**What and for whom**
- A full-size, two-legged humanoid robot for stage shows: dance, tai chi and drumming in front of an audience.
- The buyer is a show company that runs its robots on tour and repairs them itself between performances.
- 500 robots a year.

**What it must do**
- Walk, and sink into a low stance with both knees bent 90° and both feet flat.
- Stand on one leg for a few seconds with the other thigh lifted level.
- Raise either arm overhead and hold it straight out, with a 2 kg prop in each hand.
- Turn its head toward the audience.
- Stand ready for 4.5 hours on one charge, drawing 150 W.

**Size and mass**
- Adult height: 1.5 to 1.9 m.
- Passes an 800 mm stage door with its arms at its sides.
- No more than 75 kg, so that two people can lift it.

**Environment and safety**
- Indoor stages, IP20.
- A wireless stop with two channels; either one alone must cut all drive power.
- A raised arm must not drop when power goes.

**Must fit**
- The company's 48 V chargers (54.6 V, 8 A).
- The rehearsal gantry, which lifts by two M8 eyebolts to DIN 580.

**Upkeep**
- The battery is changed by hand, without tools.
- Covers, hands and joint drives can be replaced on tour with hand tools.
- No fastener heads on the chest, which is seen close up.

**Maker**
- A robot builder with its own machining and moulding shop.
- At this volume metal parts get no dies of their own, and final assembly is done by hand.

The designer's answer:

## What the choreography asks of the joints

I take 64 kg as the working mass, with about 13.6 kg in each leg and 4.4 kg in each arm. Three poses set the drives.

In the low stance, a 348 mm thigh and a 372 mm shin put the knee 254 mm ahead of the line from hip to ankle. The 55 kg above the knees then asks 55 × 9.81 × 0.254 / 2 = 69 N m of each knee.

On one leg, the other 50 kg has its centre some 140 mm inside the standing hip. That is 50 × 9.81 × 0.14 = 69 N m about the fore-and-aft direction.

An arm held straight out with its prop needs 2 × 9.81 × 0.58 + 4.4 × 9.81 × 0.30 = 24 N m at the shoulder.

These moves need six axes a leg, five an arm and one in the neck: 23. A waist, a bending wrist and driven fingers would add mass, and no pose in the brief needs them. The hands are passive and can't grip, so props are strapped on.

## Two sloping hip axes share the one-legged load

The plain layout is a vertical turning axis, then a fore-and-aft axis, then hip pitch. The fore-and-aft drive alone would carry all 69 N m. A 92 mm drive with a 30:1 gear gives 1.9 × 30.06 × 0.92 = 53 N m continuously, so every one-legged pose would run it over its rating.

I tilt the pair by 42° and keep them square to each other. The load splits into 69 × cos 42° = 51 N m and 69 × sin 42° = 46 N m, against 53 N m. That leaves the second drive little room on an estimated mass, but the pose lasts only seconds, and peak is 152 N m each. The first drive sits in the pelvis plate and turns a cradle, whose far end runs in a bearing on a rear frame. The cradle holds the second drive, which turns a yoke round the hip pitch drive.

## The knee's motor lives at the hip

A drive on the knee axis is the simple answer, but its bought parts alone weigh 2.3 kg. At 348 mm from the hip they add 2.3 × 0.348² = 0.28 kg m² to every swing, and a 158 mm drum stands out of the knee. I put it beside the hip pitch drive and drive the shin through a 46 mm crank and a long link.

Both big drives are 21:1 planetary: 14 × 21 × 0.92 = 270 N m peak and 93 N m continuous, against the 69 N m of the stance. The controller holds the hip pitch drive to 200 N m.

The link has a price. I cap its force at 7 kN, which bends the crank's 16 mm pin to 7000 × 4.25 / 398 = 75 MPa. Full torque is there from 38° to 104° of bend. With the leg straight the lever is only 46 × sin 18.7° = 14.7 mm, which leaves 103 N m.

## Two small drives share each ankle

Leaning over the toe edge of one foot takes 64 × 9.81 × 0.183 = 115 N m. One 80 mm calf drive peaks at 57 N m, so a drive for each ankle axis would fail. Two drives in the calf instead pull on the heel through rods of 241 and 146 mm. Together they pitch the foot with 2 × 57 × 65 / 55 = 135 N m, with the sole square to the shin. Working oppositely they roll it with 2 × 57 × 38 / 55 = 79 N m. The ankle is a cross on four spherical plain bearings, so both axes meet at one point.

## Arms that stay up without power

A 30:1 planetary gear on the 70 mm shoulder motor would give 0.45 × 30 × 0.92 = 12 N m, half of what the arm needs. A 100:1 strain wave gear gives 31 N m continuously and 63 N m peak. The elbow's 80:1 gives 17 N m against about 9 N m. I don't use strain wave gears in the legs: a motor's inertia grows with the ratio squared, so at 100:1 a landing would meet 23 times what it meets at 21:1.

Shoulder pitch and roll, arm twist and elbow each have a spring-applied 1 N m brake on the rotor. Through the gears that is 80 to 100 N m, more than the gears' own peaks of 35 and 63 N m, so the gears set the limit.

## Frames from the solid, skins from moulds

At 500 robots a year, most metal parts are milled or turned. Leg and arm frames are mostly 7075-T6, and the torso is 6061-T6. Steel is kept for the knee cranks and links, and for pins, shafts, the props' eyes and the drives' thin cable tubes. The torso is two 6 mm plates 80 mm apart, closed into a box by 8 mm side webs. Hip rings, yokes, crosses and hubs are shaped to fit either side of the body.

The covers need screw posts, ledges and sharp seams, which formed sheet can't give. They are moulded in PC-ABS (the visor in polycarbonate) with walls of about 2.5 mm and 1° of draft, and they part along the body's widest line. The neck and the forearm shells carry load, so they are PA6-GF30 with 3.4 and 4 mm walls. The front shell is screwed from behind, which keeps the chest clean.

## Power, stop and cables

The charger's 54.6 V fixes 13 lithium cells in series. Three in parallel would give 48 × 14.4 = 691 Wh, which lasts 4.6 h at 150 W and only with a fresh pack. Four give 19.2 Ah, or 48 × 19.2 = 922 Wh. The pack slides onto four pins on the back and is held by a push-button latch.

Two contactors stand in series, one for each stop channel. A 1.5 ohm resistor takes braking energy above 57 V, also when the battery is cut off.

Motors, gears, bearings, brakes, computer and cells are bought. Each drive carries its own board and one keyed socket. Arm cables run as loose cores through the hollow drives. Leg cables run through the hollow axes of the two sloping hip drives, so those joints don't change their length, then over the hip axis and close past the knee's.

## Building it and mending it

Drives are built on the bench. The pelvis comes first, with the sloping hip drives, then the torso's front plate, the shoulder drives, the electronics, the side webs and the back plate. The legs follow, then the torso covers and the battery, the arms and the head.

For service, covers unscrew and each drive unplugs. A hand comes off with the forearm shell after eight ring screws, and then with two screws inside it. The sloping hip drives are slow to reach, because the leg must come off, and for the first of them the rear frame as well. The hip pitch and knee drives are screwed on between the thigh's plates, which part once the knee shaft and the link's lower pin are out. With the usual 0.06 mm of interference in the shin, the shaft would take 14 kN there and 3 kN in each of its two bearings, 20 kN in all, and so a press on tour. It has 0.01 mm, which makes 2.4 + 2 × 2.9 = 8 kN, and the pin, also with 0.01 mm, takes 1.3 kN. A forged screw clamp, a sleeve and a 14 mm drift push both out by hand, clamp and sleeve push them back in, and end screws keep them there. Clamp, sleeve and drift come with each robot. A driver board's motor leads are soldered, so on tour one changes the whole drive.

## Check against the brief

- **Height:** met, 1690 mm.
- **Door:** met, about 640 mm wide at the hands.
- **Mass:** met on paper at 64 kg. It may come out heavier, so it must be weighed. At 67 kg the second hip drive would be slightly over its continuous rating on one leg.
- **Walking:** to be tested.
- **Low stance:** met. The ankle needs 43° of toe-up and has 50°, though the last degrees come only with the sole nearly level sideways.
- **One leg, thigh level:** the hip lifts 110°, and the second hip drive's 51 N m is a third of the 152 N m it can give for a few seconds. Balance is to be tested.
- **Arms and 2 kg props:** met by the arms, with 24 of 31 N m at the shoulder and 170° of swing. How well the glued foam hands bear a strapped-on prop is to be tested. Each prop also hangs on a cord with a snap hook, from a 2 mm steel eye on the wrist stud, in case the hand tears off. Two such cords come with each robot.
- **Head:** met, 60° each way.
- **4.5 hours:** met, with 922 / 150 = 6.1 h from a fresh pack. An aged one still lasts 4.5 h at 4.5 × 150 / 922 = 73% of its capacity. The 150 W is to be tested.
- **IP20:** to be tested.
- **Stop and arms:** met by the series contactors and the eight brakes. The forearm twist has no brake, so a prop held off its axis may turn. That stays open: the company must agree to props centred on the forearm, or this drive needs a brake too. The legs have none either, so a stopped robot folds. Rehearse on the gantry. A slow collapse is missed: each of these drives needs a relay that shorts its motor when power goes, so that it gives way slowly, and the model that follows doesn't have it. Only 6 to 9 mm lie free over the driver boards, so the relay's contact current and a place for it have to be worked out before release. How slowly the joints then give way must be tested, and nobody may stand within the robot's fall.
- **Charger:** met electrically, with 13 × 4.2 = 54.6 V and 8 A through a 60 V, 15 A inlet behind the back hatch, which is held by one screw. The company must still tell us which plug its chargers have.
- **Gantry:** met only with a spreader bar, so one comes with each robot. Two M8 seats lie 88 mm from the middle, just outside the 81 mm half width of the head, so the slings must be thin and hang straight. Each eyebolt then carries 32 of the 140 kg that DIN 580 allows. The face reaches 120 mm from the neck's axis, so a head turned 60° would push into the slings, and the controller must keep it facing forward on the gantry.
- **Battery without tools:** met, as only plain pins and the push-button latch hold it.
- **Repairs with hand tools:** met for hands, drives and covers. The knee shaft and the link's lower pin come out with a screw clamp; whether so light a fit stays free of play is to be tested. An H7 bore and a grade 6 shaft alone spread a 20 mm fit by 0.034 mm, so shafts and bores must be measured and paired. About 45 K of warming takes up the 0.01 mm, so the shin's temperature has to be worked out before release. The glued sole would hide the shoe's five screws, so it has a hole over each. The shoe closes round the ankle, so it lifts off only after the foot plate is unscrewed from the ankle's bracket and the rods from the heel.
- **Clean chest:** met; the belt panel below it shows two screw holes.

Other weak spots: the knee is weakest when straight, the heel post's two screws see about 6 kN each with the toes fully up and both calf drives at their peak (the controller halves their torque there, for 3 kN), and a leg turned far inward can meet the pelvis or the other leg, so the controller keeps them apart.

design.py (build123d, millimetres) builds the pieces and their assembly, and ends with product, the parts list, where each made piece names the folder of its shop programs. Its other words: bodies: what moves as one, the first standing still; joins: how the copies of a body hold; joints: a tree, each at 0 in the pose drawn; loops: pins that close a linkage; couples: gears, screws, belts and cables; cables: drawn only; order: each copy with the way it comes from, and how far; show: about six seconds of the product at work; yearly: how many are made in a year; spec: the ratings, loads, sizes and flows of such a product; drives: what moves each axis; tools: tool points with their payload; balances: it walks, flies, swims or balances. Part 1 of 5:

FILE: design.py
"""It faces -y; its left side is +x, and limbs are drawn for that side."""

import math
from bisect import bisect
from collections import defaultdict
from contextlib import contextmanager
from dataclasses import dataclass, replace
from functools import cache
from itertools import accumulate

from build123d import *


# ---------------------------------------------------------------- axes
HEIGHT = 1690
NECK_Z = 1425
SHOULDER_X, SHOULDER_Z, ARM_OUT = 191, 1330, 10
TWIST_Z, ARM_SEAM_Z = -140, -126  # along the arm, from the shoulder
ELBOW_Y, ELBOW_Z = -14, -251
FOREARM_Z, WRIST_Z = -355, -505
HIP_X, HIP_Y, HIP_Z = 104, -18, 778
HIP_TILT, HIP_REACH = 42, 139  # hip 2 rises backward from the hip centre and meets hip 1 square
LEG_X = 126
KNEE_Y, KNEE_Z = -10, 430
KNEE_CRANK, KNEE_CRANK_ANGLE = 46, 20
CALF_Y, CALF_Z = -8, (291, 196)
ANKLE_Y, ANKLE_Z = -18, 58
ANKLE_CRANK, ROD_X = 55, 38
HEEL_Y, HEEL_Z = 65, -8  # from the ankle

WALL, SEAM, BAND = 2.5, 0.6, 0.45  # covers; BAND: the share of the width between their two creases
SLOT_ROOM = 1  # each way, for a dowel in its slot
DRAFT, PIN_DRAFT, SHUT_OFF = (math.tan(math.radians(angle)) for angle in (1, 0.6, 3.5))
FIT, MILLED_FIT, SNUG, BOND, LEAD_IN = 0.04, 0.15, 0.01, 0.1, 0.4  # on a diameter: play, play in a milled bore, interference at a bearing, glue gap; chamfer
PRESS = {12: 0.03, 14: 0.04}  # interference of a pin, by its diameter
SLIP = 0.02  # on a diameter: round a bearing's standing ring, which retaining compound holds
SQUEEZE = 0.3  # of rubber, on a diameter

PELVIS = Pos(0, HIP_Y, HIP_Z) * Rot(HIP_TILT, 0, 0) * Pos(0, HIP_REACH, 0)  # y along hip 2, z along hip 1
SHOULDER = Pos(SHOULDER_X, 0, SHOULDER_Z)
ARM = SHOULDER * Rot(0, -ARM_OUT, 0)
ANKLE = Pos(LEG_X, ANKLE_Y, ANKLE_Z)
HOME = Pos(0, 0, 0)

# ---------------------------------------------------------------- sketches and features
UNIT = {"x": Vector(1, 0, 0), "y": Vector(0, 1, 0), "z": Vector(0, 0, 1)}
FAR = 400


def spot(axis, along, u, v):
    """A point of a sketch square to that axis. Sketches read (y, z) on x, (x, z) on y and (x, y) on z."""
    return Vector(*{"x": (along, u, v), "y": (u, along, v), "z": (u, v, along)}[axis])


def polar(radius, angle):
    return radius * math.cos(math.radians(angle)), radius * math.sin(math.radians(angle))


def circle_of(diameter, count, start):
    return tuple(polar(diameter / 2, start + 360 * k / count) for k in range(count))


def both(*spots):
    """The spots and their mirror images across u = 0."""
    return tuple((s * u, *rest) for u, *rest in spots for s in (1, -1))


def closed(runs):
    """A face from (start, middle or None, end) corners, joined by straight lines."""
    edges = []
    for (a, m, b), (c, _, _) in zip(runs, runs[1:] + runs[:1]):
        if m is not None:
            edges.append(Edge.make_three_point_arc(a, m, b))
        if (c - b).length > 1e-6:
            edges.append(Edge.make_line(b, c))
    return Face(Wire(edges))


def outline(*corners):
    """A polygon of (u, v) or (u, v, corner radius)."""
    points, runs = [Vector(c[0], c[1]) for c in corners], []
    for k, (p, c) in enumerate(zip(points, corners)):
        if len(c) == 2 or not c[2]:
            runs.append((p, None, p))
            continue
        a, b = (points[k - 1] - p).normalized(), (points[(k + 1) % len(points)] - p).normalized()
        half = math.acos(a.dot(b)) / 2
        runs.append((p + a * (c[2] / math.tan(half)), p + (a + b).normalized() * (c[2] / math.sin(half) - c[2]), p + b * (c[2] / math.tan(half))))
    return closed(runs)


def symmetric(*corners):
    """A polygon from its half on +u."""
    return outline(*corners, *((-c[0], *c[1:]) for c in reversed(corners) if c[0]))


def lobes(*circles):
    """The tangent outline round circles (u, v, r), anticlockwise; a negative r is a hollow bend."""
    normals, runs = [], []
    for (u, v, r), (u2, v2, r2) in zip(circles, circles[1:] + circles[:1]):
        normals.append(math.atan2(v2 - v, u2 - u) - math.acos((r - r2) / math.hypot(u2 - u, v2 - v)))
    for k, (u, v, r) in enumerate(circles):
        a, b = normals[k - 1], normals[k]
        sweep = (b - a) % math.tau if r > 0 else -((a - b) % math.tau)
        runs.append(tuple(Vector(u + r * math.cos(t), v + r * math.sin(t)) for t in (a, a + sweep / 2, b)))
    return closed(runs)


def box(u0, u1, v0, v1, r=0):
    return outline((u0, v0, r), (u1, v0, r), (u1, v1, r), (u0, v1, r))


def disc(d, u=0, v=0):
    return Face(Wire.make_circle(d / 2, Plane((u, v, 0))))


def slot(u0, v0, u1, v1, width):
    return lobes((u0, v0, width / 2), (u1, v1, width / 2))


def grown(face, by):
    return Face(face.outer_wire().offset_2d(by))


def blend(radius, *faces):
    """The faces as one, with the inside corners between them rounded for the cutter."""
    whole = faces[0].fuse(*faces[1:]).clean().face()
    inside = [v for v in whole.outer_wire().vertices() if sum(whole.is_inside((v.X + a, v.Y + b, 0)) for a, b in circle_of(0.4, 36, 1)) > 19]
    return whole.fillet_2d(radius, inside)


def sketch_plane(axis, along):
    return Plane(spot(axis, along, 0, 0), x_dir=spot(axis, 0, 1, 0), z_dir=UNIT[axis] * (-1 if axis == "y" else 1))


def prism(axis, a, b, face):
    return Solid.extrude(sketch_plane(axis, a) * face, UNIT[axis] * (b - a))


def rod(axis, a, b, d, u=0, v=0):
    return Solid.make_cylinder(d / 2, abs(b - a), Plane(spot(axis, min(a, b), u, v), z_dir=UNIT[axis]))


def flared(axis, a, b, small, large):
    """A body with draft, from one outline at a to another at b."""
    return Solid.make_loft([(sketch_plane(axis, along) * face).outer_wire() for along, face in ((a, small), (b, large))], ruled=True)


def drafted(axis, a, b, face, by=0, slope=DRAFT):
    """An extrusion of the outline, grown by so much, that widens from a to b."""
    return flared(axis, a, b, grown(face, by + 0.01), grown(face, by + 0.01 + slope * abs(b - a)))


def cone(axis, a, b, d, end_d, u=0, v=0):
    return Solid.make_cone(d / 2, end_d / 2, abs(b - a), Plane(spot(axis, a, u, v), z_dir=UNIT[axis] * (b - a)))


def pad(axis, a, b, *faces):
    add([prism(axis, a, b, f) for f in faces])


def pocket(axis, a, b, *faces):
    add([prism(axis, a, b, f) for f in faces], mode=Mode.SUBTRACT)


def keep(axis, face):
    add(prism(axis, -FAR, FAR, face), mode=Mode.INTERSECT)


def holes(axis, a, b, d, *spots, at=HOME):
    add([at * rod(axis, a, b, d, u, v) for u, v in spots or [(0, 0)]], mode=Mode.SUBTRACT)


def spun(*profile):
    """A solid of revolution about z from (diameter, z) or (diameter, z, corner radius)."""
    return Solid.revolve(Plane.XZ * outline(*((p[0] / 2, *p[1:]) for p in profile)), 360, Axis.Z)


def seat(axis, mouth, floor, d, u=0, v=0, at=HOME):
    """A bore for a fit, with a lead-in at its mouth."""
    depth = abs(floor - mouth)
    tool = spun((0, 0), (d + 2 * LEAD_IN, 0), (d, LEAD_IN), (d, depth), (0, depth))
    add(at * Plane(spot(axis, mouth, u, v), z_dir=UNIT[axis] * (floor - mouth)).location * tool, mode=Mode.SUBTRACT)


def broken(*profile, edge=0.3, sharp=()):
    """A turned profile of (diameter, z) with its outside corners chamfered, but for the sharp ones."""
    points = [Vector(p[0] / 2, p[1]) for p in profile]
    turn, out = sum(a.cross(b).Z for a, b in zip(points, points[1:] + points[:1])), []
    for k, (p, given) in enumerate(zip(points, profile)):
        a, b = points[k - 1] - p, points[(k + 1) % len(points)] - p
        if len(given) == 2 and given not in sharp and p.X and b.cross(a).Z * turn > 0 and abs(a.dot(b)) < 1e-6 and min(a.length, b.length) > 3.5 * edge:
            out += [(2 * q.X, q.Y) for q in (p + a.normalized() * edge, p + b.normalized() * edge)]
        else:
            out.append(given)
    return out


def ring(outer, inner, z0, z1, edge=0.2):
    with BuildPart() as part:
        add(spun(*broken((inner, z0), (outer, z0), (outer, z1), (inner, z1), edge=edge)))
    return part.part


def mirrored(left):
    with BuildPart() as part:
        add(left.mirror(Plane.YZ))
    return part.part


# ---------------------------------------------------------------- screws; those in metal go in with threadlocker
# thread: pitch, clearance hole, head diameter, counterbore, key
THREADS = {2: (0.4, 2.4, 3.8, 4.3, 1.5), 2.5: (0.45, 2.9, 4.5, 5.1, 2), 3: (0.5, 3.4, 5.5, 6.1, 2.5), 4: (0.7, 4.5, 7, 7.5, 3),
           5: (0.8, 5.5, 8.5, 9, 4), 6: (1, 6.6, 10, 11, 5), 8: (1.25, 9, 13, 15, 6), 2.9: (1.06, 3.4, 5.6, 6.1, 2)}
TAPPING, TAPPING_PILOT, BOSS, STUD, SUNK_HEAD, SINK_RISE = 2.9, 2.3, 10, 5, 2.24, 4.5


@dataclass(frozen=True)
class Screws:
    """Equal screws along an axis. Their heads bear at `head` and look toward `way`; `grip` of clearance hole lies under them."""
    m: float
    length: float
    axis: str
    way: int
    head: float
    grip: float
    spots: tuple
    sunk: bool = False  # countersunk, with the top of the head at `head`
    button: bool = False

    @property
    def size(self):
        return f"{'M' * (self.m != TAPPING)}{self.m}x{self.length}"

    @property
    def kind(self):
        return ("Tapping screw", "TAPPING") if self.m == TAPPING else ("Countersunk screw", "ISO10642") if self.sunk else ("Button screw", "ISO7380") if self.button else ("Screw", "ISO4762")

    def rods(self, d, low, high):
        return [rod(self.axis, self.head + self.way * low, self.head + self.way * high, d, u, v) for u, v in self.spots]

    def cones(self, d, start, end, grows=1):
        """As rods, with draft from the start on."""
        way, length = UNIT[self.axis] * self.way * (end - start), abs(end - start)
        return [Solid.make_cone(d / 2, d / 2 + grows * length * PIN_DRAFT, length, Plane(spot(self.axis, self.head + self.way * start, u, v), z_dir=way)) for u, v in self.spots]

    def raised(self, *lengths):
        """The screws as they sit on spacers of these lengths."""
        return [replace(self, head=self.head + self.way * length, spots=(at,), sunk=True) for at, length in zip(self.spots, lengths)]

    def places(self):
        return [Plane(spot(self.axis, self.head, u, v), z_dir=UNIT[self.axis] * self.way).location for u, v in self.spots]


def counterbore(screws, well=20, at=HOME):
    _, clear, _, bore, _ = THREADS[screws.m]
    add([at * r for r in screws.rods(clear, -screws.grip, 0)], mode=Mode.SUBTRACT)
    if well:
        add([at * r for r in screws.rods(bore, 0, well)], mode=Mode.SUBTRACT)


def tapped(screws, at=HOME, through=0):
    """The thread that the screws enter, drilled four pitches past their tips."""
    tapping = screws.m == TAPPING
    depth = screws.length + (through or (1.5 if tapping else 4 * THREADS[screws.m][0]))
    add([at * r for r in screws.rods(TAPPING_PILOT if tapping else screws.m, -depth, -screws.grip)], mode=Mode.SUBTRACT)


def bosses(screws, reach=90, d=BOSS):
    """Columns of a cover that carry the screws' wells down to the frame."""
    return screws.cones(d, -screws.grip, reach)


def posts(screws, reach=50, short_of=()):
    """Hollow columns of a cover that tapping screws enter from behind."""
    pilots = [pilot.cut(*short_of) if short_of else pilot for pilot in screws.cones(TAPPING_PILOT, -screws.grip, -reach, -1)]
    return [post.cut(pilot) for post, pilot in zip(screws.cones(6.5, -screws.grip, -reach), pilots)]


def wells(screws, depth):
    """The mould's pins for screws that are sunk into a shell."""
    _, clear, _, bore, _ = THREADS[screws.m]
    return [hole.fuse(well) for hole, well in zip(screws.rods(clear, -screws.grip - 0.5, 0), screws.cones(bore, 0, depth))]


def sink_wells(screws, depth):
    add(wells(screws, depth), mode=Mode.SUBTRACT)


def countersink(*sets, rise=SINK_RISE, at=HOME):
    for s in sets:
        clear, head = THREADS[s.m][1], SUNK_HEAD * s.m
        tool = spun((0, -s.grip - 0.5), (clear, -s.grip - 0.5), (clear, (clear - head) / 2), (head + 2 * rise, rise), (0, rise))
        add([at * place * tool for place in s.places()], mode=Mode.SUBTRACT)


def ledges(screws, toward, half=4.5):
    """Seats inside a shell for screws from the side. Past their flat they run on along the mould's pull, with draft, until they meet the wall."""
    face, back = (screws.head - screws.way * (screws.grip - rise) for rise in (0, 20))

    def cross(y, z, along):
        high = half + (along + half) * PIN_DRAFT
        return (sketch_plane("y", y + toward * along) * box(face - screws.way * max(along - 4, 0) * DRAFT, back, z - high, z + high)).outer_wire()

    return [Solid.make_loft([cross(y, z, along) for along in (-half, 4, 74)], ruled=True) for y, z in screws.spots]


def insert_posts(screws, reach=70):
    """Hollow columns of a shell, with the seat of a heat-set insert at their tips."""
    tip, bore = -screws.grip, screws.m + 1
    return [post.cut(mouth).cut(core) for post, mouth, core in zip(screws.cones(bore + 3.5, tip, -reach), screws.rods(bore, tip - 2 * screws.m, tip), screws.cones(bore - 0.2, tip - 2 * screws.m, -reach, -1))]


@dataclass(frozen=True)
class Dowels:
    """Pins across the joint of two frame parts, half in each. They are pressed into the part behind the face and slide into the one toward `way`."""
    d: int
    length: float
    axis: str
    way: int
    face: float
    spots: tuple
    slots: int = 0  # where they stand far apart, so many of the last slide in short slots that point at the others

    def places(self):
        return [Plane(spot(self.axis, self.face - self.way * self.length / 2, u, v), z_dir=UNIT[self.axis] * self.way).location for u, v in self.spots]


def reamed(dowels, side, at=HOME, deep=None):
    """The dowels' holes on one side of the joint, with a lead-in."""
    floor = dowels.face + side * dowels.way * (deep or dowels.length / 2 + 1.5)
    for k, (u, v) in enumerate(dowels.spots):
        if side > 0 and k >= len(dowels.spots) - dowels.slots:
            du, dv, _ = (Vector(u, v) - Vector(dowels.spots[k - dowels.slots])).normalized() * SLOT_ROOM
            pocket(dowels.axis, dowels.face, floor, slot(u - du, v - dv, u + du, v + dv, dowels.d))
        else:
            seat(dowels.axis, dowels.face, floor, dowels.d, u, v, at)


def make_dowel(d, length):
    with BuildPart() as part:
        add(spun(*broken((0, 0), (d, 0), (d, length), (0, length), edge=0.5)))
    return part.part


def make_thin_nut(m, flats, high):
    with BuildPart() as part:
        pad("z", 0, high, outline(*circle_of(flats / math.cos(math.pi / 6), 6, 30)))
        holes("z", 0, high, m)
    return part.part


def make_insert(m):
    return ring(m + 1, m, -2 * m, 0)


def make_standoff(length):
    with BuildPart() as part:
        pad("z", 0, length, outline(*circle_of(5.5 / math.cos(math.pi / 6), 6, 0)))
        add(rod("z", -STUD, 0, 3))
        holes("z", length - STUD - 2, length, 3)
    return part.part


def make_sunk_screw(m, length):
    with BuildPart() as part:
        add(spun((0, -length), (m, -length), (m, (1 - SUNK_HEAD) * m / 2), (SUNK_HEAD * m, 0), (0, 0)))
        pocket("z", -0.4 * m, 0, outline(*circle_of(0.77 * m, 6, 0)))
    return part.part


def make_button_screw(m, length):
    with BuildPart() as part:
        add(spun((0, -length), (m, -length), (m, 0), (1.75 * m, 0), (1.75 * m, 0.15 * m), (1.3 * m, 0.45 * m, 0.5 * m), (0.8 * m, 0.55 * m), (0, 0.55 * m)))
        pocket("z", 0.2 * m, m, outline(*circle_of(0.77 * m, 6, 0)))
    return part.part


def make_screw(m, length):
    _, _, head, _, key = THREADS[m]
    high = 2.4 if m == TAPPING else m
    with BuildPart() as part:
        add(spun((0, -length), (m, -length), (m, 0), (head, 0), (head, high), (0, high)))
        pocket("z", high / 2, high, outline(*circle_of(key / math.cos(math.pi / 6), 6, 0)))
    return part.part


# ---------------------------------------------------------------- sculpted bodies
def section(z, x0, x1, y0, y1, front, back, mid, *more):
    """The outline at height z, widest at y = mid. front, back: 2 an ellipse, 3 full, 6 nearly square.
    more: how flat the band down the middle is, in front and behind (0 to 1); such a body is moulded, and has draft both ways from mid.
    After those, a step in the back: the share of the width at which it begins, and the share of the depth by which the flanks lie lower."""
    x, half, edges, flats = (x0 + x1) / 2, (x1 - x0) / 2, [], more[:2]
    for deep, power, flat, step_ in zip((y1 - mid, y0 - mid), (back, front), flats[::-1] or (0, 0), (more[2:], ())):
        brow, lean = (1 - BAND ** power) ** (1 / power), DRAFT * abs(deep) * bool(flats)
        ridge, drop = step_ or (0, 0)
        ramp = (1 - ridge) / 4

        def point(turn):
            u, v = abs(math.cos(turn)) ** (2 / power), abs(round(math.sin(turn), 12)) ** (2 / power)
            v = (v - flat * max(v - brow, 0)) / (1 - flat * (1 - brow)) * (1 - drop * min(1, max(0, (u - ridge) / ramp)))
            return Vector(x + (half - lean * v) * math.copysign(u, math.cos(turn)), mid + deep * v, z)

        shares, counts = ((1, ridge + ramp, ridge, BAND), (4, 2, 4)) if step_ else ((1, BAND), (6,))
        turns = [math.acos(share ** (power / 2)) for share in shares]
        turns += [math.pi - turn for turn in reversed(turns)]
        for a, b, count in zip(turns, turns[1:], (*counts, 3, *counts[::-1])) if flats else ((0, math.pi, 12),):
            fine = [point(a + (b - a) * k / 120) for k in range(121)]
            run = [0, *accumulate((q - p).length for p, q in zip(fine, fine[1:]))]
            spots = [(min(bisect(run, s := run[-1] * k / count) - 1, 119), s) for k in range(count + 1)]
            points = [fine[i] + (fine[i + 1] - fine[i]) * ((s - run[i]) / (run[i + 1] - run[i])) for i, s in spots]
            ways = [(point(t + 1e-7) - point(t)).normalized() * (run[-1] / count) for t in (a, b - 1e-7)]
            edges.append(Edge.make_spline(points, ways, parameters=list(range(count + 1)), scale=False))
    return Wire(edges)


def even(rows, count):
    """Rows at even steps, on curves that pass through the given ones and never overshoot them."""
    steps = [math.hypot(b[0] - a[0], max(abs(v - u) for u, v in zip(a[1:5], b[1:5]))) for a, b in zip(rows, rows[1:])]
    rates = [[(v - u) / h for u, v in zip(a, b)] for a, b, h in zip(rows, rows[1:], steps)]
    slopes = [rates[0], *([2 * p * q / (p + q) if p * q > 0 else 0 for p, q in zip(a, b)] for a, b in zip(rates, rates[1:])), rates[-1]]
    out = []
    for i in range(count):
        s, k = i * sum(steps) / (count - 1), 0
        while k < len(steps) - 1 and s > steps[k]:
            s, k = s - steps[k], k + 1
        t, h = s / steps[k], steps[k]
        out.append([(1 + 2 * t) * (1 - t) ** 2 * a + t * (1 - t) ** 2 * h * p + t * t * (3 - 2 * t) * b + t * t * (t - 1) * h * q
                    for a, b, p, q in zip(rows[k], rows[k + 1], slopes[k], slopes[k + 1])])
    return out


@cache
def body(rows, wall=0, shut=(False, False), count=22):
    """A smooth solid through rows (z, x0, x1, y0, y1, front, back, mid). With a wall: the room inside, open at the ends that aren't shut."""
    if wall:
        fine = even(rows, 300)
        low, high = rows[0][0] + wall * shut[0], rows[-1][0] - wall * shut[1]
        rows = [[r[0], *(s * min(s * q[i] - math.sqrt(wall ** 2 - (q[0] - r[0]) ** 2) for q in fine if abs(q[0] - r[0]) < wall) for i, s in ((1, -1), (2, 1), (3, -1), (4, 1))), *r[5:]]
                for r in fine if low - 1e-6 <= r[0] <= high + 1e-6]
        rows = [rows[round(k * (len(rows) - 1) / 29)] for k in range(30)]
        rows[0][0] -= 0.5 * (not shut[0])
        rows[-1][0] += 0.5 * (not shut[1])
    return Solid.make_loft([section(*r) for r in even(rows, count)])


def centred(*rows):
    """Rows (z, half width, y0, y1, front, back, mid) of a body that is symmetric about x = 0."""
    return tuple((z, -half, half, *rest) for z, half, *rest in rows)


def hollow(room, *kept):
    """Takes the room out of the piece, but for the bosses and pads that stay."""
    add(room.cut(*kept) if kept else room, mode=Mode.SUBTRACT)


def gate_flat(part, axis):
    """A flat on a small cover's crown, where its gate is dressed off"""
    pocket(axis, UNIT[axis].dot(part.part.bounding_box().max) - 0.03, FAR, box(-2000, 2000, -2000, 2000))


def relief(tool, under):
    """Sinks the part of the skin that the tool covers down to a smaller body."""
    add(tool.cut(under), mode=Mode.SUBTRACT)


# ================================================================ drives
LEG_CABLE, BRANCH_CABLE, CALF_CABLE, ARM_CABLE = 7, 5.5, 4, 3.5  # pairs of 4, 2.5, 1 and 0.75 mm2 in thin-walled ETFE, each with a CAN pair
THICK_WIRE, THIN_CABLE = 5, 2.5  # 6 mm2; signals
LEG_CORE, ARM_CORE = 3, 1.5  # single cores, where a cable runs loose through a joint
SMALL_PLUG, LARGE_PLUG = (13.6, 5.2, 9, 12), (20, 8, 12, 14)  # width, height, length of the socket and of the plug


@dataclass(frozen=True)
class Drive:
    name: str
    d: int
    length: float
    wall: float
    roller: tuple      # crossed roller bearing: bore, outside, width
    nose: int          # pilot in the link that holds the drive
    plate: int         # thickness of that link's ring
    mount: tuple       # screws through ring and housing into the reducer: thread, length, circle, count
    pilot: int         # pilot in the driven link
    out: tuple         # screws through link and flange into the reducer's output, and the link's thickness under their heads; the tips stay 1.1 or more from the gears
    tie: tuple         # screws through cap, shield and stator into the reducer
    gear_end: int      # back of the reducer
    stator: tuple      # bore, front, back
    shield: float      # front of the end shield
    tube: int
    shaft: int
    gearing: str
    teeth: tuple       # planetary: module, ring, first sun, second sun; strain wave: flexspline, circular spline
    motor: tuple       # rated and peak N m, rpm, peak A
    grams: tuple       # stator, magnet ring, reducer case, its output, its input, roller bearing
    brake: bool = False
    ribs: tuple = ()   # front of the first groove, count, how far the fins stand proud
    pins: tuple = (0,)  # spring pins between the output's screws, which carry the torque: diameter, angles
    rows: int = 1      # crossed roller bearings side by side
    carrier: float = 5  # thickness of the reducer's output plate
    nest: float = 0    # how far the plate's hub reaches into the flange
    collar: int = 0    # diameter of a separate bearing housing, where the bearing is too large for the motor's
    plug: tuple = SMALL_PLUG

    @property
    def ratio(self):
        if self.gearing == "strain wave":
            return self.teeth[0] // (self.teeth[1] - self.teeth[0])
        _, ring_gear, first, second = self.teeth
        return round((1 + ring_gear / first) * (1 + ring_gear / second), 2)

    @property
    def flat(self):
        """The reducer nests inside the rotor."""
        return self.d > 2 * self.length

    @property
    def bore(self):
        return self.d - 2 * self.wall

    @property
    def roller_end(self):
        return -LIP_END - self.rows * self.roller[2]

    @property
    def carrier_end(self):
        return self.roller_end - self.carrier

    @property
    def shoulder(self):
        return -NOSE_GAP - self.plate

    @property
    def floor(self):
        return min(self.shoulder - (3 if self.plate > 7 else 2.5), self.roller_end - 1)

    @property
    def housing_end(self):
        return self.shield - SPIGOT

    @property
    def board_z(self):
        return self.shield - SHIELD

    @property
    def room(self):
        """Bore of the cap."""
        return 76 if self.flat else max(self.tie[2] - 8, self.board[0] + 1)

    @property
    def board(self):
        return LEG_BOARD if self.gearing == "planetary" else ARM_BOARD

    @property
    def ball(self):
        return BALL_BEARINGS[f"68{(10, 12, 15).index(self.shaft):02d}"]

    @property
    def hub(self):
        """Bore of the magnet ring."""
        return self.stator[0] - 9

    @property
    def lead_y(self):
        """Where an arm motor's leads pass the shield."""
        return -min(self.room / 2 - 2.7, self.board[0] / 2)

    @property
    def link_eye(self):
        """The hole in the driven link, which passes the next drive's plug."""
        return self.tube - 0.5 if self.flat or self in (CALF, WRIST) else math.ceil(math.hypot(*self.plug[:2]))

    @property
    def mount_screws(self):
        m, length, circle, count = self.mount
        return Screws(m, length, "z", 1, -NOSE_GAP - m, self.plate - m + self.shoulder - self.floor, circle_of(circle, count, 180 / count))

    def out_screws(self, longer=0):
        m, length, circle, count, under = self.out
        under += longer
        return Screws(m, length + longer, "z", 1, under, under - self.roller_end - self.nest, circle_of(circle, count, 180 / count))

    @property
    def pin_spots(self):
        return [polar(self.out[2] / 2, angle) for angle in self.pins[1:]]

    @property
    def pin_length(self):
        return 2 * math.floor((PIN_PROUD - max(self.carrier_end + PIN_FLOOR, self.roller_end + self.nest - 5)) / 2)

    @property
    def port_face(self):
        """Distance of the socket's mouth from the axis: its corners stay inside the cap."""
        return 50 if self.flat else round(math.sqrt(self.d ** 2 - self.plug[0] ** 2) / 2, 1)

    @property
    def tie_screws(self):
        m, length, circle, count = self.tie
        face = self.floor - CASE_FLANGE if self.flat else self.gear_end
        grip = length - (6 if self.flat else 4)
        return Screws(m, length, "z", -1, face - grip, grip, circle_of(circle, count, 15 if self.flat else 30))

    @property
    def case_screws(self):
        """One between each two tie screws, and a size larger. They hold the reducer's case on the housing's floor, so that the tie screws pull on the housing and not on the rotor's bearings."""
        count, grip = self.tie[3], self.shoulder - self.floor
        return Screws(4 if self.flat else 3, 2 * math.ceil((grip + 5.5) / 2), "z", 1, self.shoulder, grip, circle_of(self.mount[2], count, 90), True)

    @property
    def board_screws(self):
        return Screws(2, 6, "z", -1, self.board_z - BOARD, BOARD, circle_of(self.board[2], 2, 0))

    @property
    def brake_screws(self):
        return Screws(2.5, 8, "z", -1, self.shield - 4, 4, circle_of(BRAKE_CIRCLE, 2, 90))

    def torque(self, k):
        return round(self.motor[k] * self.ratio * (0.92 if self.gearing == "planetary" else 0.7))


NOSE_GAP, LIP_END, RECESS = 2.5, 4, 1.5
SPIGOT, SHIELD, SHIELD_RIM, CASE_FLANGE, COLLAR_FLANGE = 1.5, 8, 2, 8, 5
GROOVE, GROOVE_PITCH, GROOVE_DEPTH = 1.5, 3, 1
BOARD = 1.6
PIN_PROUD, PIN_FLOOR, FLOAT = 4, 1, 0.2  # of the spring pins; under their blind holes, toward the gears; behind the rotor's rear bearing
CARRIER_RELIEF = 0.6  # the reducer's output plate bears on the roller bearing's inner ring only
SPLINE_D, SPLINE_GROOVE, SPLINE_SPOTS = 14.8, 2, circle_of(15, 12, 0)  # between the thigh motor and its sun; 14 N m put 34 MPa on its flanks and 67 MPa of torsion on the shaft
SOCKET_RIB, HUB_SCREW, HUB_SCREW_Z = 4, (2, 2), 1.4  # diameter of the ribs by which the cap holds a socket; the code hub's set screw: thread, length; its height over the board
SHIM, NIP = 0.2, 0.02  # room in front of a roller bearing's ring; its shim is picked this much thicker than the room that the measured ring leaves
ARM_BOARD, LEG_BOARD = (42, 12, 34, 7), (62, 14, 54, 0)  # outside, hole, screw circle, notch for the motor's leads
BRIDGES = (225, 315, 38)  # where the three half bridges lie on a driver board
PHASE_WIRES = [polar(26.75, angle + 3.7) for angle in BRIDGES]  # on the leg board
LEG_SUPPLY = ((4.5, 26), (-4.5, 26))  # where the socket's 2.5 mm2 tails are soldered in
ARM_SUPPLY, BRAKE_WIRES = ((-5.4, 15.3), (-10.2, 14.4)), ((-17.2, 5.8), (-14.4, 10.2))
ARM_WIRES = [*(polar(18.5, angle + 3.7) for angle in BRIDGES), *ARM_SUPPLY, *BRAKE_WIRES]
CODE_DISC, CODE_TRACK, CODE_GAP, MAGNET_TRACK = 26, 10.7, 2.65, 10  # the output's optical disc: diameter, radius of its reader, height over the board; radius of the rotor's sensor
ROTOR_CODE = (6.5, 2.4)  # the rotor's encoder ring: its diameter over the shaft's, thickness
THIGH_LEADS, TUBE_STOP, TUBE_BUSH, HUB_DEPTH = 61, 1.5, 6, 2.5  # radius at which they pass the shield; thickness of the flange's shoulder; length; how far the tube passes the board
GAP_PAD, FLAT, BRAKE_BORE, BRAKE_PILOT, BRAKE_CIRCLE = 0.5, 0.5, 15, 24, 30
LAND_D, LAND_HEIGHT = 5, 0.4  # the driver board is screwed onto two lands of the end shield, which set its level and the gap pad's squeeze
BALL_BEARINGS = {"6800": (10, 19, 5), "6801": (12, 21, 5), "6802": (15, 24, 5), "6902": (15, 28, 7)}

THIGH = Drive("Thigh", 158, 55.5, 3, (100, 116, 8), 122, 8, (5, 12, 140, 8), 62, (5, 16, 50, 8, 3), (3, 30, 144, 12), -30, (118, -22, -38), -38.5, 10, 15,
              "planetary", (1, 96, 30, 24), (4.8, 14, 1400, 45), (700, 130, 720, 620, 14, 160), ribs=(-14.5, 7, 2), pins=(4.5, 45, 135, 225, 315), carrier=3, nest=5, plug=LARGE_PLUG)
# Its output bearing bears 670 N m of tilt; the leg's weight and the hip pitch drive's limit put 255 N m on it
HIP = Drive("Hip", 92, 86, 2.5, (50, 80, 13), 84, 8, (4, 16, 93.5, 8), 50, (5, 25, 40, 6, 3), (3, 45, 81, 3), -39.5, (54, -40.5, -64.5), -65.5, 10, 15,
            "planetary", (0.6, 124, 32, 24), (1.9, 5.5, 1800, 30), (480, 90, 400, 340, 4, 270), ribs=(-26, 12, 0), pins=(4.5, 0, 180), carrier=6, collar=102, plug=LARGE_PLUG)
CALF = Drive("Calf", 80, 58, 2, (40, 51, 5), 56, 7, (4, 10, 66, 4), 38, (4, 16, 30, 6, 3.5), (2.5, 30, 70, 3), -25.5, (48, -26.5, -39.5), -40.5, 8, 12,
             "planetary", (0.5, 116, 32, 28), (0.9, 2.6, 1800, 16), (210, 45, 210, 150, 2, 27), pins=(3.5, 60, 120, 240, 300), carrier=4.5)
UPPER = Drive("Shoulder", 74, 80, 2, (40, 51, 5), 55, 7, (4, 16, 64, 4), 38, (4, 22, 30, 6, 3.5), (2.5, 50, 65, 3), -28, (40, -30, -50), -61, 8, 12,
              "strain wave", (200, 202), (0.45, 0.9, 3300, 9), (260, 50, 160, 60, 40, 27), brake=True, pins=CALF.pins, rows=2)
ELBOW = Drive("Elbow", 66, 76, 2, (30, 41, 5), 45, 6, (3, 16, 55, 4), 29, (3, 21, 22, 6, 2.5), (2.5, 50, 57, 3), -26, (36, -28, -46), -57, 8, 12,
              "strain wave", (160, 162), (0.3, 0.62, 3200, 6), (180, 35, 110, 40, 24, 21), brake=True, pins=(3.5, 0, 180), rows=2)
WRIST = Drive("Forearm", 55, 58, 1.5, (20, 31, 5), 35, 6, (3, 10, 44, 4), 22, (2.5, 16, 14, 4, 2.5), (2.5, 35, 48, 3), -23, (33, -24, -38), -39, 6, 10,
              "strain wave", (100, 102), (0.12, 0.29, 3000, 3), (90, 20, 75, 20, 14, 15), pins=ELBOW.pins, carrier=7)
DRIVES = (THIGH, HIP, CALF, UPPER, ELBOW, WRIST)
CUP_FLANGE, CUP_FRONT = 50, THIGH.gear_end - 1.5  # of the thigh motor's rotor
LID_D, LID_SHEET = 90, 1.5  # over the thigh drive's board
LID_SCREWS = Screws(2.5, 6, "z", -1, -THIGH.length, LID_SHEET, circle_of(83, 8, 22.5), button=True)
CAP_RINGS, CAP_GRILLE, CAP_CUT = (78, 72, 66), (54, 6), 0.4  # on the hip drive's cap: diameters; diameter and pitch; depth
CUP_SCREWS = Screws(3, 6, "z", -1, THIGH.stator[2], 2.5, circle_of(40, 6, 0), True)


def facing(origin, z, y):
    """The place of a drive whose output looks along z, with its cable port toward y."""
    return Plane(origin, x_dir=Vector(y).cross(Vector(z)), z_dir=z).location


def holds(drive, at):
    """In a link: the pilot bore and the screws that hold a drive."""
    seat("z", drive.shoulder, -NOSE_GAP, drive.nose, at=at)
    counterbore(replace(drive.mount_screws, grip=drive.plate - drive.mount[0]), drive.mount[0], at)


def pin_holes(drive, a, b, at=HOME):
    if drive.pin_spots:
        holes("z", a, b, drive.pins[0], *drive.pin_spots, at=at)


def make_spring_pin(d, length):
    with BuildPart() as part:
        add(ring(d, 0.56 * d, -length, 0))
        pocket("z", -length, 0, box(0, d, -0.15, 0.15))
    return part.part


def driven_by(drive, at, deep, longer=0):
    """In a link: the pilot recess, the screws, the pins and the cable hole on a drive's output."""
    screws = drive.out_screws(longer)
    seat("z", -RECESS, 0, drive.pilot, at=at)
    counterbore(replace(screws, grip=screws.head), 0 if longer else deep - screws.head, at)
    holes("z", 0, deep, drive.link_eye, at=at)
    pin_holes(drive, 0, PIN_PROUD + 1, at)


def front_profile(k, outside):
    """Round the roller bearing, whose seat stays tight in a warm housing: from the floor inside, over the nose, to the shoulder."""
    outer, lip = k.roller[1], SHIM - LIP_END
    bore, nose = outer - round(0.0004 * outer, 2), k.nose - (MILLED_FIT if k.flat else FIT)
    return (bore, k.floor), (bore, lip), (outer - 3, lip), (outer - 3, -NOSE_GAP), (nose, -NOSE_GAP), (nose, k.shoulder), (outside, k.shoulder)


def housing_profile(k):
    """Fins that stand proud begin behind the shoulder, which keeps the drive's diameter and so lies clear of the fillets round its seat."""
    first, count, proud = k.ribs or (0, 0, 0)
    grooves, root, tips = [first - i * GROOVE_PITCH for i in range(count)], k.d - 2 * GROOVE_DEPTH - proud / 4, k.d + 2 * proud
    front = ((k.bore, k.floor - COLLAR_FLANGE), (k.d, k.floor - COLLAR_FLANGE)) if k.collar else ((k.bore, k.floor), *front_profile(k, k.d))
    rise = [(d, first + GROOVE_PITCH - GROOVE) for d in (k.d, tips)] * bool(proud)
    fins = [p for z in grooves for p in ((tips, z), (root, z), (root, z - GROOVE), (tips, z - GROOVE))]
    return broken(*front, *rise, *fins, (tips, k.housing_end), (k.bore, k.housing_end), sharp=fins)


def make_housing(k):
    with BuildPart() as part:
        add(spun(*housing_profile(k)))
        if not k.collar:
            holes("z", k.floor, k.shoulder, THREADS[k.mount[0]][1], *k.mount_screws.spots)
            countersink(k.case_screws, rise=0)
    return part.part


def bearing_housing_profile(k):
    return broken(*front_profile(k, k.collar), (k.collar, k.floor))


def make_bearing_housing(k):
    with BuildPart() as part:
        add(spun(*bearing_housing_profile(k)))
        holes("z", k.floor, k.shoulder, THREADS[k.mount[0]][1], *k.mount_screws.spots)
    return part.part


def make_shim(k, outer):
    bore, outside, _ = k.roller
    return ring(*((outside - 0.2, outside - 3) if outer else (bore + 4.6, bore + 0.2)), 0, SHIM + NIP)


def flange_profile(k):
    """The cable tube stops on a shoulder in its bore."""
    bore, lip, back, eye = k.roller[0], SHIM - LIP_END, k.roller_end + k.nest, k.tube - 0.6
    recess = [(k.pilot + 8, k.roller_end), (k.pilot + 8, back)] * bool(k.nest)
    return broken((eye, 0), (k.pilot - FIT, 0), (k.pilot - FIT, -NOSE_GAP), (bore + 5, -NOSE_GAP), (bore + 5, lip), (bore + SNUG, lip), (bore + SNUG, k.roller_end), *recess,
                  (k.tube + FIT, back), (k.tube + FIT, -TUBE_STOP), (eye, -TUBE_STOP))


def make_flange(k):
    with BuildPart() as part:
        add(spun(*flange_profile(k)))
        holes("z", k.roller_end, 0, THREADS[k.out[0]][1], *k.out_screws().spots)
        pin_holes(k, k.roller_end, 0)
    return part.part


def sun_span(k):
    """From the reducer's back wall, as wide as its teeth."""
    back = k.gear_end + 1.8
    return back, back + round(0.37 * (k.carrier_end - back - 2.2) * 2) / 2 if k.gearing == "planetary" else k.carrier_end - 0.6


def sun_seat(k):
    """A sun's hub reaches back through the reducer's wall."""
    return k.gear_end + 0.3 if k.gearing == "planetary" else sun_span(k)[0], sun_span(k)[1]


def spline_bore():
    """Its ribs fill the shaft's round-bottomed grooves, which an end mill cuts right up to the bearing's seat."""
    return (disc(SPLINE_D + FIT) - [disc(SPLINE_GROOVE - FIT, *p) for p in SPLINE_SPOTS]).face()


def shaft_profile(k):
    (seat_end, front), web, collar = sun_seat(k), k.gear_end - 5.5, k.shaft + 3
    web_end, end, journal, hub = max(web - 8, k.stator[2]), k.board_z + 0.3, k.shaft + SNUG, (CUP_FLANGE if k.flat else k.hub) - FIT
    nose = [(SPLINE_D, front), (SPLINE_D, seat_end), (journal, seat_end - 0.3)] if k.flat else [(journal, front)]
    return broken((k.tube + 1, front), *nose, (journal, web + 0.5), (collar, web + 0.5), (collar, web), (hub, web), (hub, web_end),
                  (collar, web_end), (collar, k.shield), (journal, k.shield), (journal, end), (k.tube + 1, end))


def shaft_flats(k):
    """The flats that drive the reducer and the brake: the end they run in from, their distance from the axis, and where they stop."""
    return [(1, k.shaft / 2 - FLAT, sun_seat(k)[0])] * (not k.flat) + [(-1, BRAKE_BORE / 2 - FLAT, k.shield + 9.2)] * k.brake


def make_rotor_shaft(k):
    with BuildPart() as part:
        add(spun(*shaft_profile(k)))
        for way, across, stop in shaft_flats(k):
            pocket("z", stop, way * FAR, box(across, across + 8, -8, 8))
        if k.flat:
            pocket("z", sun_seat(k)[0], 0, *(disc(SPLINE_GROOVE, *p) for p in SPLINE_SPOTS))
            countersink(CUP_SCREWS, rise=0)
    return part.part


def cup_profile():
    """The magnet ring lies on it over its whole length, against a shoulder."""
    k, floor = THIGH, CUP_SCREWS.head + CUP_SCREWS.grip
    front, back, seat_, eye = k.stator[1] - 2, k.stator[2] + 2, k.hub - FIT, k.ball[1] + 6
    return broken((eye, CUP_FRONT), (k.hub - 4, CUP_FRONT), (k.hub - 4, front), (seat_, front), (seat_, back), (k.hub + 5, back), (k.hub + 5, back - 1.5), (CUP_FLANGE, back - 1.5), (CUP_FLANGE, floor), (eye, floor))


def make_rotor_cup():
    with BuildPart() as part:
        add(spun(*cup_profile()))
        tapped(CUP_SCREWS)
        holes("z", -FAR, FAR, 11, *circle_of(88, 18, 0), *circle_of(65, 12, 15))
    return part.part


def make_tube_bush(tube):
    """Pressed in, it leaves 0.08 of play on the ground tube."""
    return ring(tube + 1.04, tube + 0.12, 0, TUBE_BUSH, 0.1)


def shield_profile(k):
    outer, rim, back, spigot = k.ball[1], k.housing_end - SHIELD_RIM, k.board_z + LAND_HEIGHT, k.board[0] + 2 if k.flat else k.room - FIT
    front = [(outer - SNUG, k.shield + 1), (BRAKE_PILOT - FIT, k.shield + 1), (BRAKE_PILOT - FIT, k.shield)] if k.brake else [(outer - SNUG, k.shield)]
    return broken(*front, (k.bore - FIT, k.shield), (k.bore - FIT, k.housing_end), (k.d, k.housing_end), (k.d, rim), (spigot, rim), (spigot, back),
                  (outer + 2, back), (outer + 2, k.shield - 6), (outer - 2, k.shield - 6), (outer - 2, k.shield - 5 - FLOAT), (outer - SNUG, k.shield - 5 - FLOAT))


def lead_holes(k):
    """Where the three phases' leads pass the shield of a leg drive. The board lies face down, so its x is the drive's -x."""
    return [(-x * by, y * by) for x, y in PHASE_WIRES for by in [THIGH_LEADS / math.hypot(x, y) if k.flat else 1]]

def make_shield(k):
    with BuildPart() as part:
        add(spun(*shield_profile(k)))
        pad("z", k.board_z, k.board_z + LAND_HEIGHT, *(disc(LAND_D, *p) for p in k.board_screws.spots))
        holes("z", k.board_z, k.shield, THREADS[k.tie[0]][1] - (0.2 if k is WRIST else 0), *k.tie_screws.spots)
        holes("z", k.board_z, k.shield, 2, *k.board_screws.spots)
        d, wires = (5.5, (*PHASE_WIRES, *LEG_SUPPLY)) if k.board is LEG_BOARD else (4, ARM_WIRES)
        holes("z", k.board_z, k.shield, d, *((-x, y) for x, y in wires))  # clear of the soldered wires
        if k.flat or k.board is ARM_BOARD:
            holes("z", k.board_z, k.shield, 4.5, *(lead_holes(k) if k.flat else [(0, k.lead_y)]))
        if k.brake:
            counterbore(k.brake_screws, 4)
    return part.part


def cap_profile(k):
    rim, end = k.housing_end - SHIELD_RIM, -k.length
    if k.flat:
        return broken((128, rim), (k.d, rim), (k.d, k.tie_screws.head), (134, k.tie_screws.head), (130, rim - 6), (112, rim - 6), (LID_D + 4, end + LID_SHEET), (k.room, end + LID_SHEET), (k.room, rim - 3), (128, rim - 3))
    dishes = {CALF: [(60, end), (59, end + 0.4), (52, end + 0.4), (51, end + 0.8), (0, end + 0.8)], HIP: [(60, end), (59, end + CAP_CUT), (0, end + CAP_CUT)]}
    dish = dishes.get(k, [(0, end)])
    inside = [(k.room - 4, end + 2), (k.room - 4, end + 4.6), (k.room, end + 4.6)] if k is WRIST else [(k.room, end + 2)]
    return broken((k.room, rim), (k.d, rim), (k.d, end, 5 if k is HIP else 2), *dish, (0, end + 2), *inside)


def port_z(k):
    return k.board_z - BOARD - 0.2 - k.plug[1] / 2


def plug_outline(size, play=0, z=0):
    return box(-size[0] / 2 - play, size[0] / 2 + play, z - size[1] / 2 - play, z + size[1] / 2 + play, 2)


def socket_ribs(size, play=0, mouth=0):
    x, y = size[0] / 2 - 0.8, mouth - (3 if size is SMALL_PLUG else 6)
    return slot(-x, y, x, y, SOCKET_RIB + 2 * play)


def port_notch(k):
    """The socket's place in the cap. It is open toward the end shield, and in the flat cap toward the lid."""
    half = k.plug[0] / 2 + BOND
    return box(-half, half, k.room / 2 - 4.5, k.port_face + 10, 2).fuse(socket_ribs(k.plug, BOND, k.port_face)).clean().face()


def notch_span(k):
    """From its open end to its floor."""
    return (LID_SHEET - k.length, k.board_z - BOARD - BOND) if k.flat else (k.housing_end - SHIELD_RIM, port_z(k) - k.plug[1] / 2 - BOND)


def make_cap(k):
    with BuildPart() as part:
        add(spun(*cap_profile(k)))
        counterbore(k.tie_screws, k.length + k.tie_screws.head)
        pocket("z", *notch_span(k), port_notch(k))
        if k.flat:
            tapped(LID_SCREWS)
        if k is HIP:
            pocket("z", -k.length, CAP_CUT - k.length, *((disc(d + 1) - disc(d - 1)).face() for d in CAP_RINGS))
            pocket("z", -k.length, 2 * CAP_CUT - k.length, *(slot(-x, y, x, y, 1) for x, y in grille_ends()))
    return part.part


def grille_ends():
    d, pitch = CAP_GRILLE
    return [(math.sqrt(d * d / 4 - y * y), y) for y in range(-4 * pitch, 4 * pitch + 1, pitch)]


def make_cap_lid():
    k = THIGH
    with BuildPart() as part:
        pad("z", -k.length, LID_SHEET - k.length, disc(LID_D))
        pocket("z", -FAR, FAR, box(-k.plug[0] / 2 - 0.2, k.plug[0] / 2 + 0.2, k.port_face - k.plug[2] - 0.2, FAR, 2))
        counterbore(LID_SCREWS, 0)
    return part.part


def make_socket(size, kind):
    """Its mouth is y = 0 and looks to +y; two bevels key the plug. A drive's socket has ribs, and a foot that closes the cap's notch down to the end shield."""
    half, high = size[0] / 2, size[1] / 2
    foot = high + 0.2 + BOARD + SHIELD - SPIGOT - SHIELD_RIM
    with BuildPart() as part:
        pad("z", -high, high, outline((-half, 0), (-half, -size[2], 2), (half, -size[2], 2), (half, 0)))
        if kind == "socket":
            pad("z", -high, foot, box(-half, half, -5 if size is SMALL_PLUG else -8, 0), socket_ribs(size))
        elif kind == "flat socket":
            pad("z", high - 5.6, high, socket_ribs(size))
        pocket("y", -6, 0, plug_nose(size))
    return part.part


def plug_nose(size, more=0):
    half, high = size[0] / 2 - 1.2 + more, size[1] / 2 - 0.9 + more
    return outline((-half, -high), (half - 1.2, -high), (half, 1.2 - high), (half, high - 1.2), (half - 1.2, high), (-half, high))


def make_plug(size):
    with BuildPart() as part:
        pad("y", 0, size[3], plug_outline(size))
        pad("y", -5.5, 0, plug_nose(size, SNUG))
    return part.part


def tube_span(k):
    return k.board_z - BOARD - HUB_DEPTH, -TUBE_STOP


def make_tube(k):
    """Its outside is ground to h7, for the bush, the flange and the code hub."""
    return ring(k.tube, k.tube - 1, *tube_span(k))


def make_driver_board(size, thickness=BOARD, wired=True):
    outer, eye, circle, notch = size
    with BuildPart() as part:
        pad("z", 0, thickness, disc(outer))
        holes("z", 0, thickness, eye)
        if notch:
            holes("z", 0, thickness, notch, (0, 0.5 - outer / 2))
        holes("z", 0, thickness, 2.2, *circle_of(circle, 2, 0))
        if wired and size is LEG_BOARD:
            holes("z", 0, thickness, 2.15, *PHASE_WIRES)
            holes("z", 0, thickness, 3, *LEG_SUPPLY)
        elif wired:
            holes("z", 0, thickness, 1.6, *ARM_SUPPLY)
    return part.part


def make_gap_pad(size):
    """Insulates the driver board, and leads its heat into the end shield."""
    with BuildPart() as part:
        add(make_driver_board((size[0], 27, *size[2:]), GAP_PAD, wired=False))
        holes("z", 0, GAP_PAD, LAND_D + 0.5, *circle_of(size[2], 2, 0))
        holes("z", 0, GAP_PAD, 3, *((-x, y) for x, y in ((*PHASE_WIRES, *LEG_SUPPLY) if size is LEG_BOARD else ARM_WIRES)))
    return part.part


# bought parts of the drives
def gear_room(k):
    """Pitch diameter of the ring gear."""
    return k.teeth[0] * k.teeth[1] if k.gearing == "planetary" else k.mount[2] - k.mount[0] - 4


def reducer_screws(k):
    """A case with a flange stands on the housing's end, and needs no screws of its own."""
    return k.mount_screws, k.tie_screws, *[k.case_screws] * (not k.collar)


def make_reducer_case(k):
    _, outer, _ = k.roller
    ball, step = k.ball[1], k.floor - CASE_FLANGE
    back = [(k.bore - FIT, step), (104, step), (104, k.gear_end)] if k.flat else [(k.bore - FIT, k.gear_end)]
    flange = [(k.collar, k.floor), (k.collar, k.floor - COLLAR_FLANGE), (k.bore - FIT, k.floor - COLLAR_FLANGE)] if k.collar else [(k.bore - FIT, k.floor)]
    mouth = [(gear_room(k), k.carrier_end - 0.3), (outer - 4, k.carrier_end - 0.3)] if k.flat else [(d, max(k.floor - 2, k.carrier_end)) for d in (gear_room(k), outer - 4)]
    with BuildPart() as part:
        add(spun(*broken((outer - 4, k.roller_end), (outer - 0.1, k.roller_end), (outer - 0.1, k.floor), *flange, *back, (ball + 2.5, k.gear_end), (ball + 2.5, k.gear_end - 5),
                 (ball + SLIP, k.gear_end - 5), (ball + SLIP, k.gear_end), (ball - 2, k.gear_end), (ball - 2, k.gear_end + 1.5), (gear_room(k), k.gear_end + 1.5), *mouth)))
        for screws in reducer_screws(k):
            tapped(screws, through=2)
    return part.part


def input_size(k):
    return k.teeth[0] * k.teeth[2] if k.gearing == "planetary" else gear_room(k) - 3.5


def planet_count(k, sun):
    """Evenly spaced planets mesh only if their number divides the teeth of ring and sun together."""
    return next(count for count in (4, 3) if (k.teeth[1] + sun) % count == 0)


def make_reducer_output(k):
    """The flexspline, or the output carrier with both stages: their planets in one ring gear, and between them the first carrier with the second sun.
    Planets and first carrier turn inside the unit, and are drawn at rest"""
    top, low, end, wide = k.roller_end, k.carrier_end, k.gear_end + 1.8, min(k.roller[1] - 6, gear_room(k) - 1)
    with BuildPart() as part:
        add(ring(wide, k.tube + 1, low, top))
        if k.gearing == "planetary":
            web = sun_span(k)[1] + 0.2
            for teeth, back, front in ((k.teeth[3], web + 1.7, low - 0.3), (k.teeth[2], *sun_span(k))):
                sun = k.teeth[0] * teeth
                orbit, planet = circle_of((gear_room(k) + sun) / 2, planet_count(k, teeth), 0), (gear_room(k) - sun) / 2
                pad("z", back, front, *(disc(planet - 0.6, *p) for p in orbit))
                pad("z", front, front + 0.3, *(disc(planet / 3, *p) for p in orbit))
            add(ring(0.82 * gear_room(k), k.tube + 1, web, web + 1.5))
            add(ring(k.teeth[0] * k.teeth[3], k.tube + 1, web + 1, low + 0.5))
        else:
            add(spun((wide - 2, low + 1), (gear_room(k) - 1, low + 1), (gear_room(k) - 1, end), (gear_room(k) - 2.5, end), (gear_room(k) - 2.5, low), (wide - 2, low)))
        if k.nest:
            add(ring(k.roller[0] + 5, wide - 2, low, top))
            add(ring(k.pilot + 8 - FIT, k.tube + 1, top - 1, top + k.nest))
        if k.collar:
            pocket("z", top - CARRIER_RELIEF, top, (disc(wide + 1) - disc(k.roller[0] + 9)).face())
        holes("z", low, top + k.nest, k.out[0], *k.out_screws().spots)
        pin_holes(k, low + PIN_FLOOR, top + k.nest)
    return part.part


def keyed_bore(bore):
    return (disc(bore + FIT) & box(-bore, bore / 2 - FLAT + FIT / 2, -bore, bore)).face()


def keyed_ring(outer, bore, z0, z1):
    """Its bore has a flat."""
    with BuildPart() as part:
        add(spun(*broken((0, z0), (outer, z0), (outer, z1), (0, z1), edge=0.2)))
        pocket("z", z0, z1, keyed_bore(bore))
    return part.part


def make_reducer_input(k):
    """The first sun, or the wave generator."""
    back, front = sun_span(k)
    with BuildPart() as part:
        add(spun(*broken((0, back), (input_size(k), back), (input_size(k), front), (0, front), edge=0.2)))
        add(rod("z", sun_seat(k)[0], back + 0.5, k.shaft + 3.5))
        pocket("z", *sun_seat(k), spline_bore() if k.flat else keyed_bore(k.shaft))
    return part.part


def make_stator(k):
    bore, front, back = k.stator
    coil = k.tie[2] - k.tie[0] - 2
    with BuildPart() as part:
        add(spun((bore + 2, front), (coil, front), (coil, front - 2), (k.bore - FIT, front - 2), (k.bore - FIT, back + 2), (coil, back + 2), (coil, back), (bore + 2, back), (bore + 2, back + 2), (bore, back + 2), (bore, front - 2), (bore + 2, front - 2)))
        holes("z", back, front, k.tie[0] + 0.4, *k.tie_screws.spots)
    return part.part


def make_magnet_ring(k):
    bore, front, back = k.stator
    return ring(bore - 1, k.hub, back + (2 if k.flat else 1), front - 2)


def make_race(size, outer):
    """One ring of a sealed bearing: the outer one carries the rolling elements and seals, set back from its faces."""
    bore, outside, width = size
    third = (outside - bore) * 0.3
    if not outer:
        return ring(bore + third, bore, 0, width)
    with BuildPart() as part:
        add(spun(*broken((outside, 0), (outside, width), (outside - third, width), (outside - third, width - 0.4), (bore + third + 0.1, width - 0.4), (bore + third + 0.1, 0.4), (outside - third, 0.4), (outside - third, 0), edge=0.2)))
    return part.part


def make_seal(k):
    """Drawn as moulded: its rim and its lip press on housing and flange."""
    bore, outer, _ = k.roller
    rim, lip = outer - 3 + SQUEEZE / 2, bore + 5 - SQUEEZE
    with BuildPart() as part:
        add(spun((rim, -NOSE_GAP), (rim, 0.3 - LIP_END), (outer - 4, 0.3 - LIP_END), (lip, -NOSE_GAP - 0.8), (lip, -NOSE_GAP - 0.3), (outer - 4, -NOSE_GAP)))
    return part.part


def make_rotor_code(shaft):
    """It turns inside the bore of the end shield's shoulder, so that the rotor's end float cannot bring it to rub."""
    return ring(shaft + ROTOR_CODE[0], shaft + FIT, 0, ROTOR_CODE[1])


def make_output_code(tube):
    """A reflective code disc under the flange of its hub, whose mouth is rounded for the cable. A set screw holds it, so that it comes off for a change of board. The board's face is z = 0."""
    top = -CODE_GAP - 0.75
    with BuildPart() as part:
        add(spun((tube + FIT, 1.4), (tube + 3, 1.4), (tube + 3, -CODE_GAP), (CODE_DISC, -CODE_GAP), (CODE_DISC, top), (tube - 1, top, 0.8), (tube - 1, -HUB_DEPTH), (tube + FIT, -HUB_DEPTH)))
        holes("y", -tube, 0, HUB_SCREW[0], (0, -HUB_SCREW_Z))
    return part.part


def make_set_screw(m, length, key):
    """Its top is z = 0."""
    with BuildPart() as part:
        add(spun((0, -length), (0.6 * m, -length), (m, 0.2 * m - length), (m, 0), (0, 0)))
        pocket("z", -0.4 * m, 0, outline(*circle_of(key / math.cos(math.pi / 6), 6, 0)))
    return part.part


def make_brake_body():
    """Magnet, springs, armature and counter-plate, screwed together and set by its maker."""
    with BuildPart() as part:
        add(spun((BRAKE_PILOT, 0), (36, 0), (36, 10.4), (20, 10.4), (20, 9.3), (33.6, 9.3), (33.6, 7.1), (18, 7.1), (18, 1.2), (BRAKE_PILOT, 1.2)))
        holes("z", 0, 6, 2.5, *circle_of(BRAKE_CIRCLE, 2, 90))
    return part.part


def make_brake_disc():
    """The hub, on whose splines the friction disc floats."""
    return keyed_ring(33, BRAKE_BORE, 7.2, 9.2)


# ================================================================ pelvis and hips
HIP1_FACE, HIP2_FACE = 59, -6.5
HIP1 = facing((HIP_X, 0, HIP1_FACE), (0, 0, -1), (0, 1, 0))  # in the pelvis
PORT_INWARD = Rot(0, 0, -90)
HIP2 = facing((HIP_X, HIP2_FACE, 0), (0, -1, 0), (-1, 0, 0))
PLATE_LOW, PLATE_TOP, RIM_TOP, HIP_RING = HIP1_FACE + NOSE_GAP, HIP1_FACE - HIP.shoulder, 81, 112
CRADLE_D, CRADLE_HALF, TRUNNION_Z = 111, 27, -59
CHEEK_X, BAR_X, BAR_FOOT, BAR_Y = (36, 46), (30.5, 36.5), (29, 38, 46), (-16, -2)  # the rear frame's bars; their feet: sides, lower end
REAR_FRAME_SCREWS = Screws(4, 12, "z", 1, PLATE_TOP - 4, 4, both((33.5, -13), (33.5, -3)))
CHEEK_SCREWS = Screws(5, 12, "z", -1, PLATE_LOW + 5, 3, both((41, 43), (41, 28), (41, -28), (41, -43)))
REAR_FRAME_DOWELS, CHEEK_DOWELS = Dowels(3, 6, "z", -1, PLATE_LOW, both((33.5, -8)), slots=1), Dowels(4, 8, "z", 1, PLATE_TOP, both((41, 15), (41, -15)))
CRADLE_WAY, CRADLE_GROOVE = 120, (7, 6.5)  # the leg's cores leave hip 1's hollow axis in this direction, between two screws, in a groove so wide and deep
IMU_Z, IMU_CABLE_Y = -21, -22.5
IMU_SCREWS = Screws(2.5, 8, "y", -1, BAR_Y[0] - 3, 3, both((24, IMU_Z + 8), (24, IMU_Z - 8)))


def make_pelvis_plate():
    with BuildPart() as part:
        pad("z", PLATE_LOW, PLATE_TOP, slot(-HIP_X, 0, HIP_X, 0, HIP_RING))
        for side in (1, -1):
            pad("z", PLATE_TOP, RIM_TOP, disc(HIP_RING, side * HIP_X))
            holes("z", PLATE_TOP, RIM_TOP, HIP.collar + 1, (side * HIP_X, 0))
            for angle in (-120, -100, -60, -20, 20, 60, 100):
                holes("x", HIP.collar / 2 - 1, HIP_RING, 3.3, (0, RIM_TOP - 5.5), at=Pos(side * HIP_X, 0, 0) * Rot(0, 0, 90 - side * (90 - angle)))
            holds(HIP, Pos((side - 1) * HIP_X, 0, 0) * HIP1 * PORT_INWARD)
        pocket("z", PLATE_LOW, PLATE_TOP, box(-24, 24, 6, 42, 7), symmetric((43, -60), (29, -39, 12)))  # the hip pitch drives swing into the front one
        holes("z", PLATE_LOW, PLATE_TOP, 9, (0, IMU_CABLE_Y))
        counterbore(REAR_FRAME_SCREWS, 4)
        counterbore(CHEEK_SCREWS, 5)
        reamed(REAR_FRAME_DOWELS, -1, deep=3.5)
        reamed(CHEEK_DOWELS, -1)
    return part.part


def make_rear_frame():
    """Two slim bars from the pelvis plate, a cross member, and a trussed arm to each cradle's outboard bearing."""
    bore, outer, width = BALL_BEARINGS["6902"]
    top, low, (inner, outside, foot) = TRUNNION_Z + 1, TRUNNION_Z - 12, BAR_FOOT
    with BuildPart() as part:
        pad("y", *BAR_Y, symmetric((BAR_X[0], IMU_Z + 13, 4.5), (BAR_X[0], foot - 8), (inner, foot), (inner, PLATE_LOW), (outside, PLATE_LOW), (outside, foot), (BAR_X[1], foot - 8),
                                   (BAR_X[1], -14, 8), (61, top, 8), (HIP_X, top), (HIP_X, low), (57, low, 8), (27, -44, 8)))
        pad("y", -18, 2, *(box(s * inner, s * outside, foot, PLATE_LOW) for s in (1, -1)))
        pad("z", low, top, *(blend(6, disc(36, s * HIP_X, 0), box(s * 90 - 14, s * 90 + 14, *BAR_Y)) for s in (1, -1)))
        pocket("y", *BAR_Y, *(outline((s * 33.5, -18, 3.2), (s * 59, -66, 3.2), (s * 31, -40.5, 3.2)) for s in (1, -1)))
        pocket("y", BAR_Y[0] + 3, BAR_Y[1], box(-19, 19, -39, IMU_Z + 8, 5))
        for x, _ in both((HIP_X, 0)):
            seat("z", top, TRUNNION_Z - width, outer - SNUG, x)
            holes("z", low, top, outer - 4, (x, 0))
        tapped(REAR_FRAME_SCREWS)
        reamed(REAR_FRAME_DOWELS, 1)
        tapped(IMU_SCREWS)
    return part.part
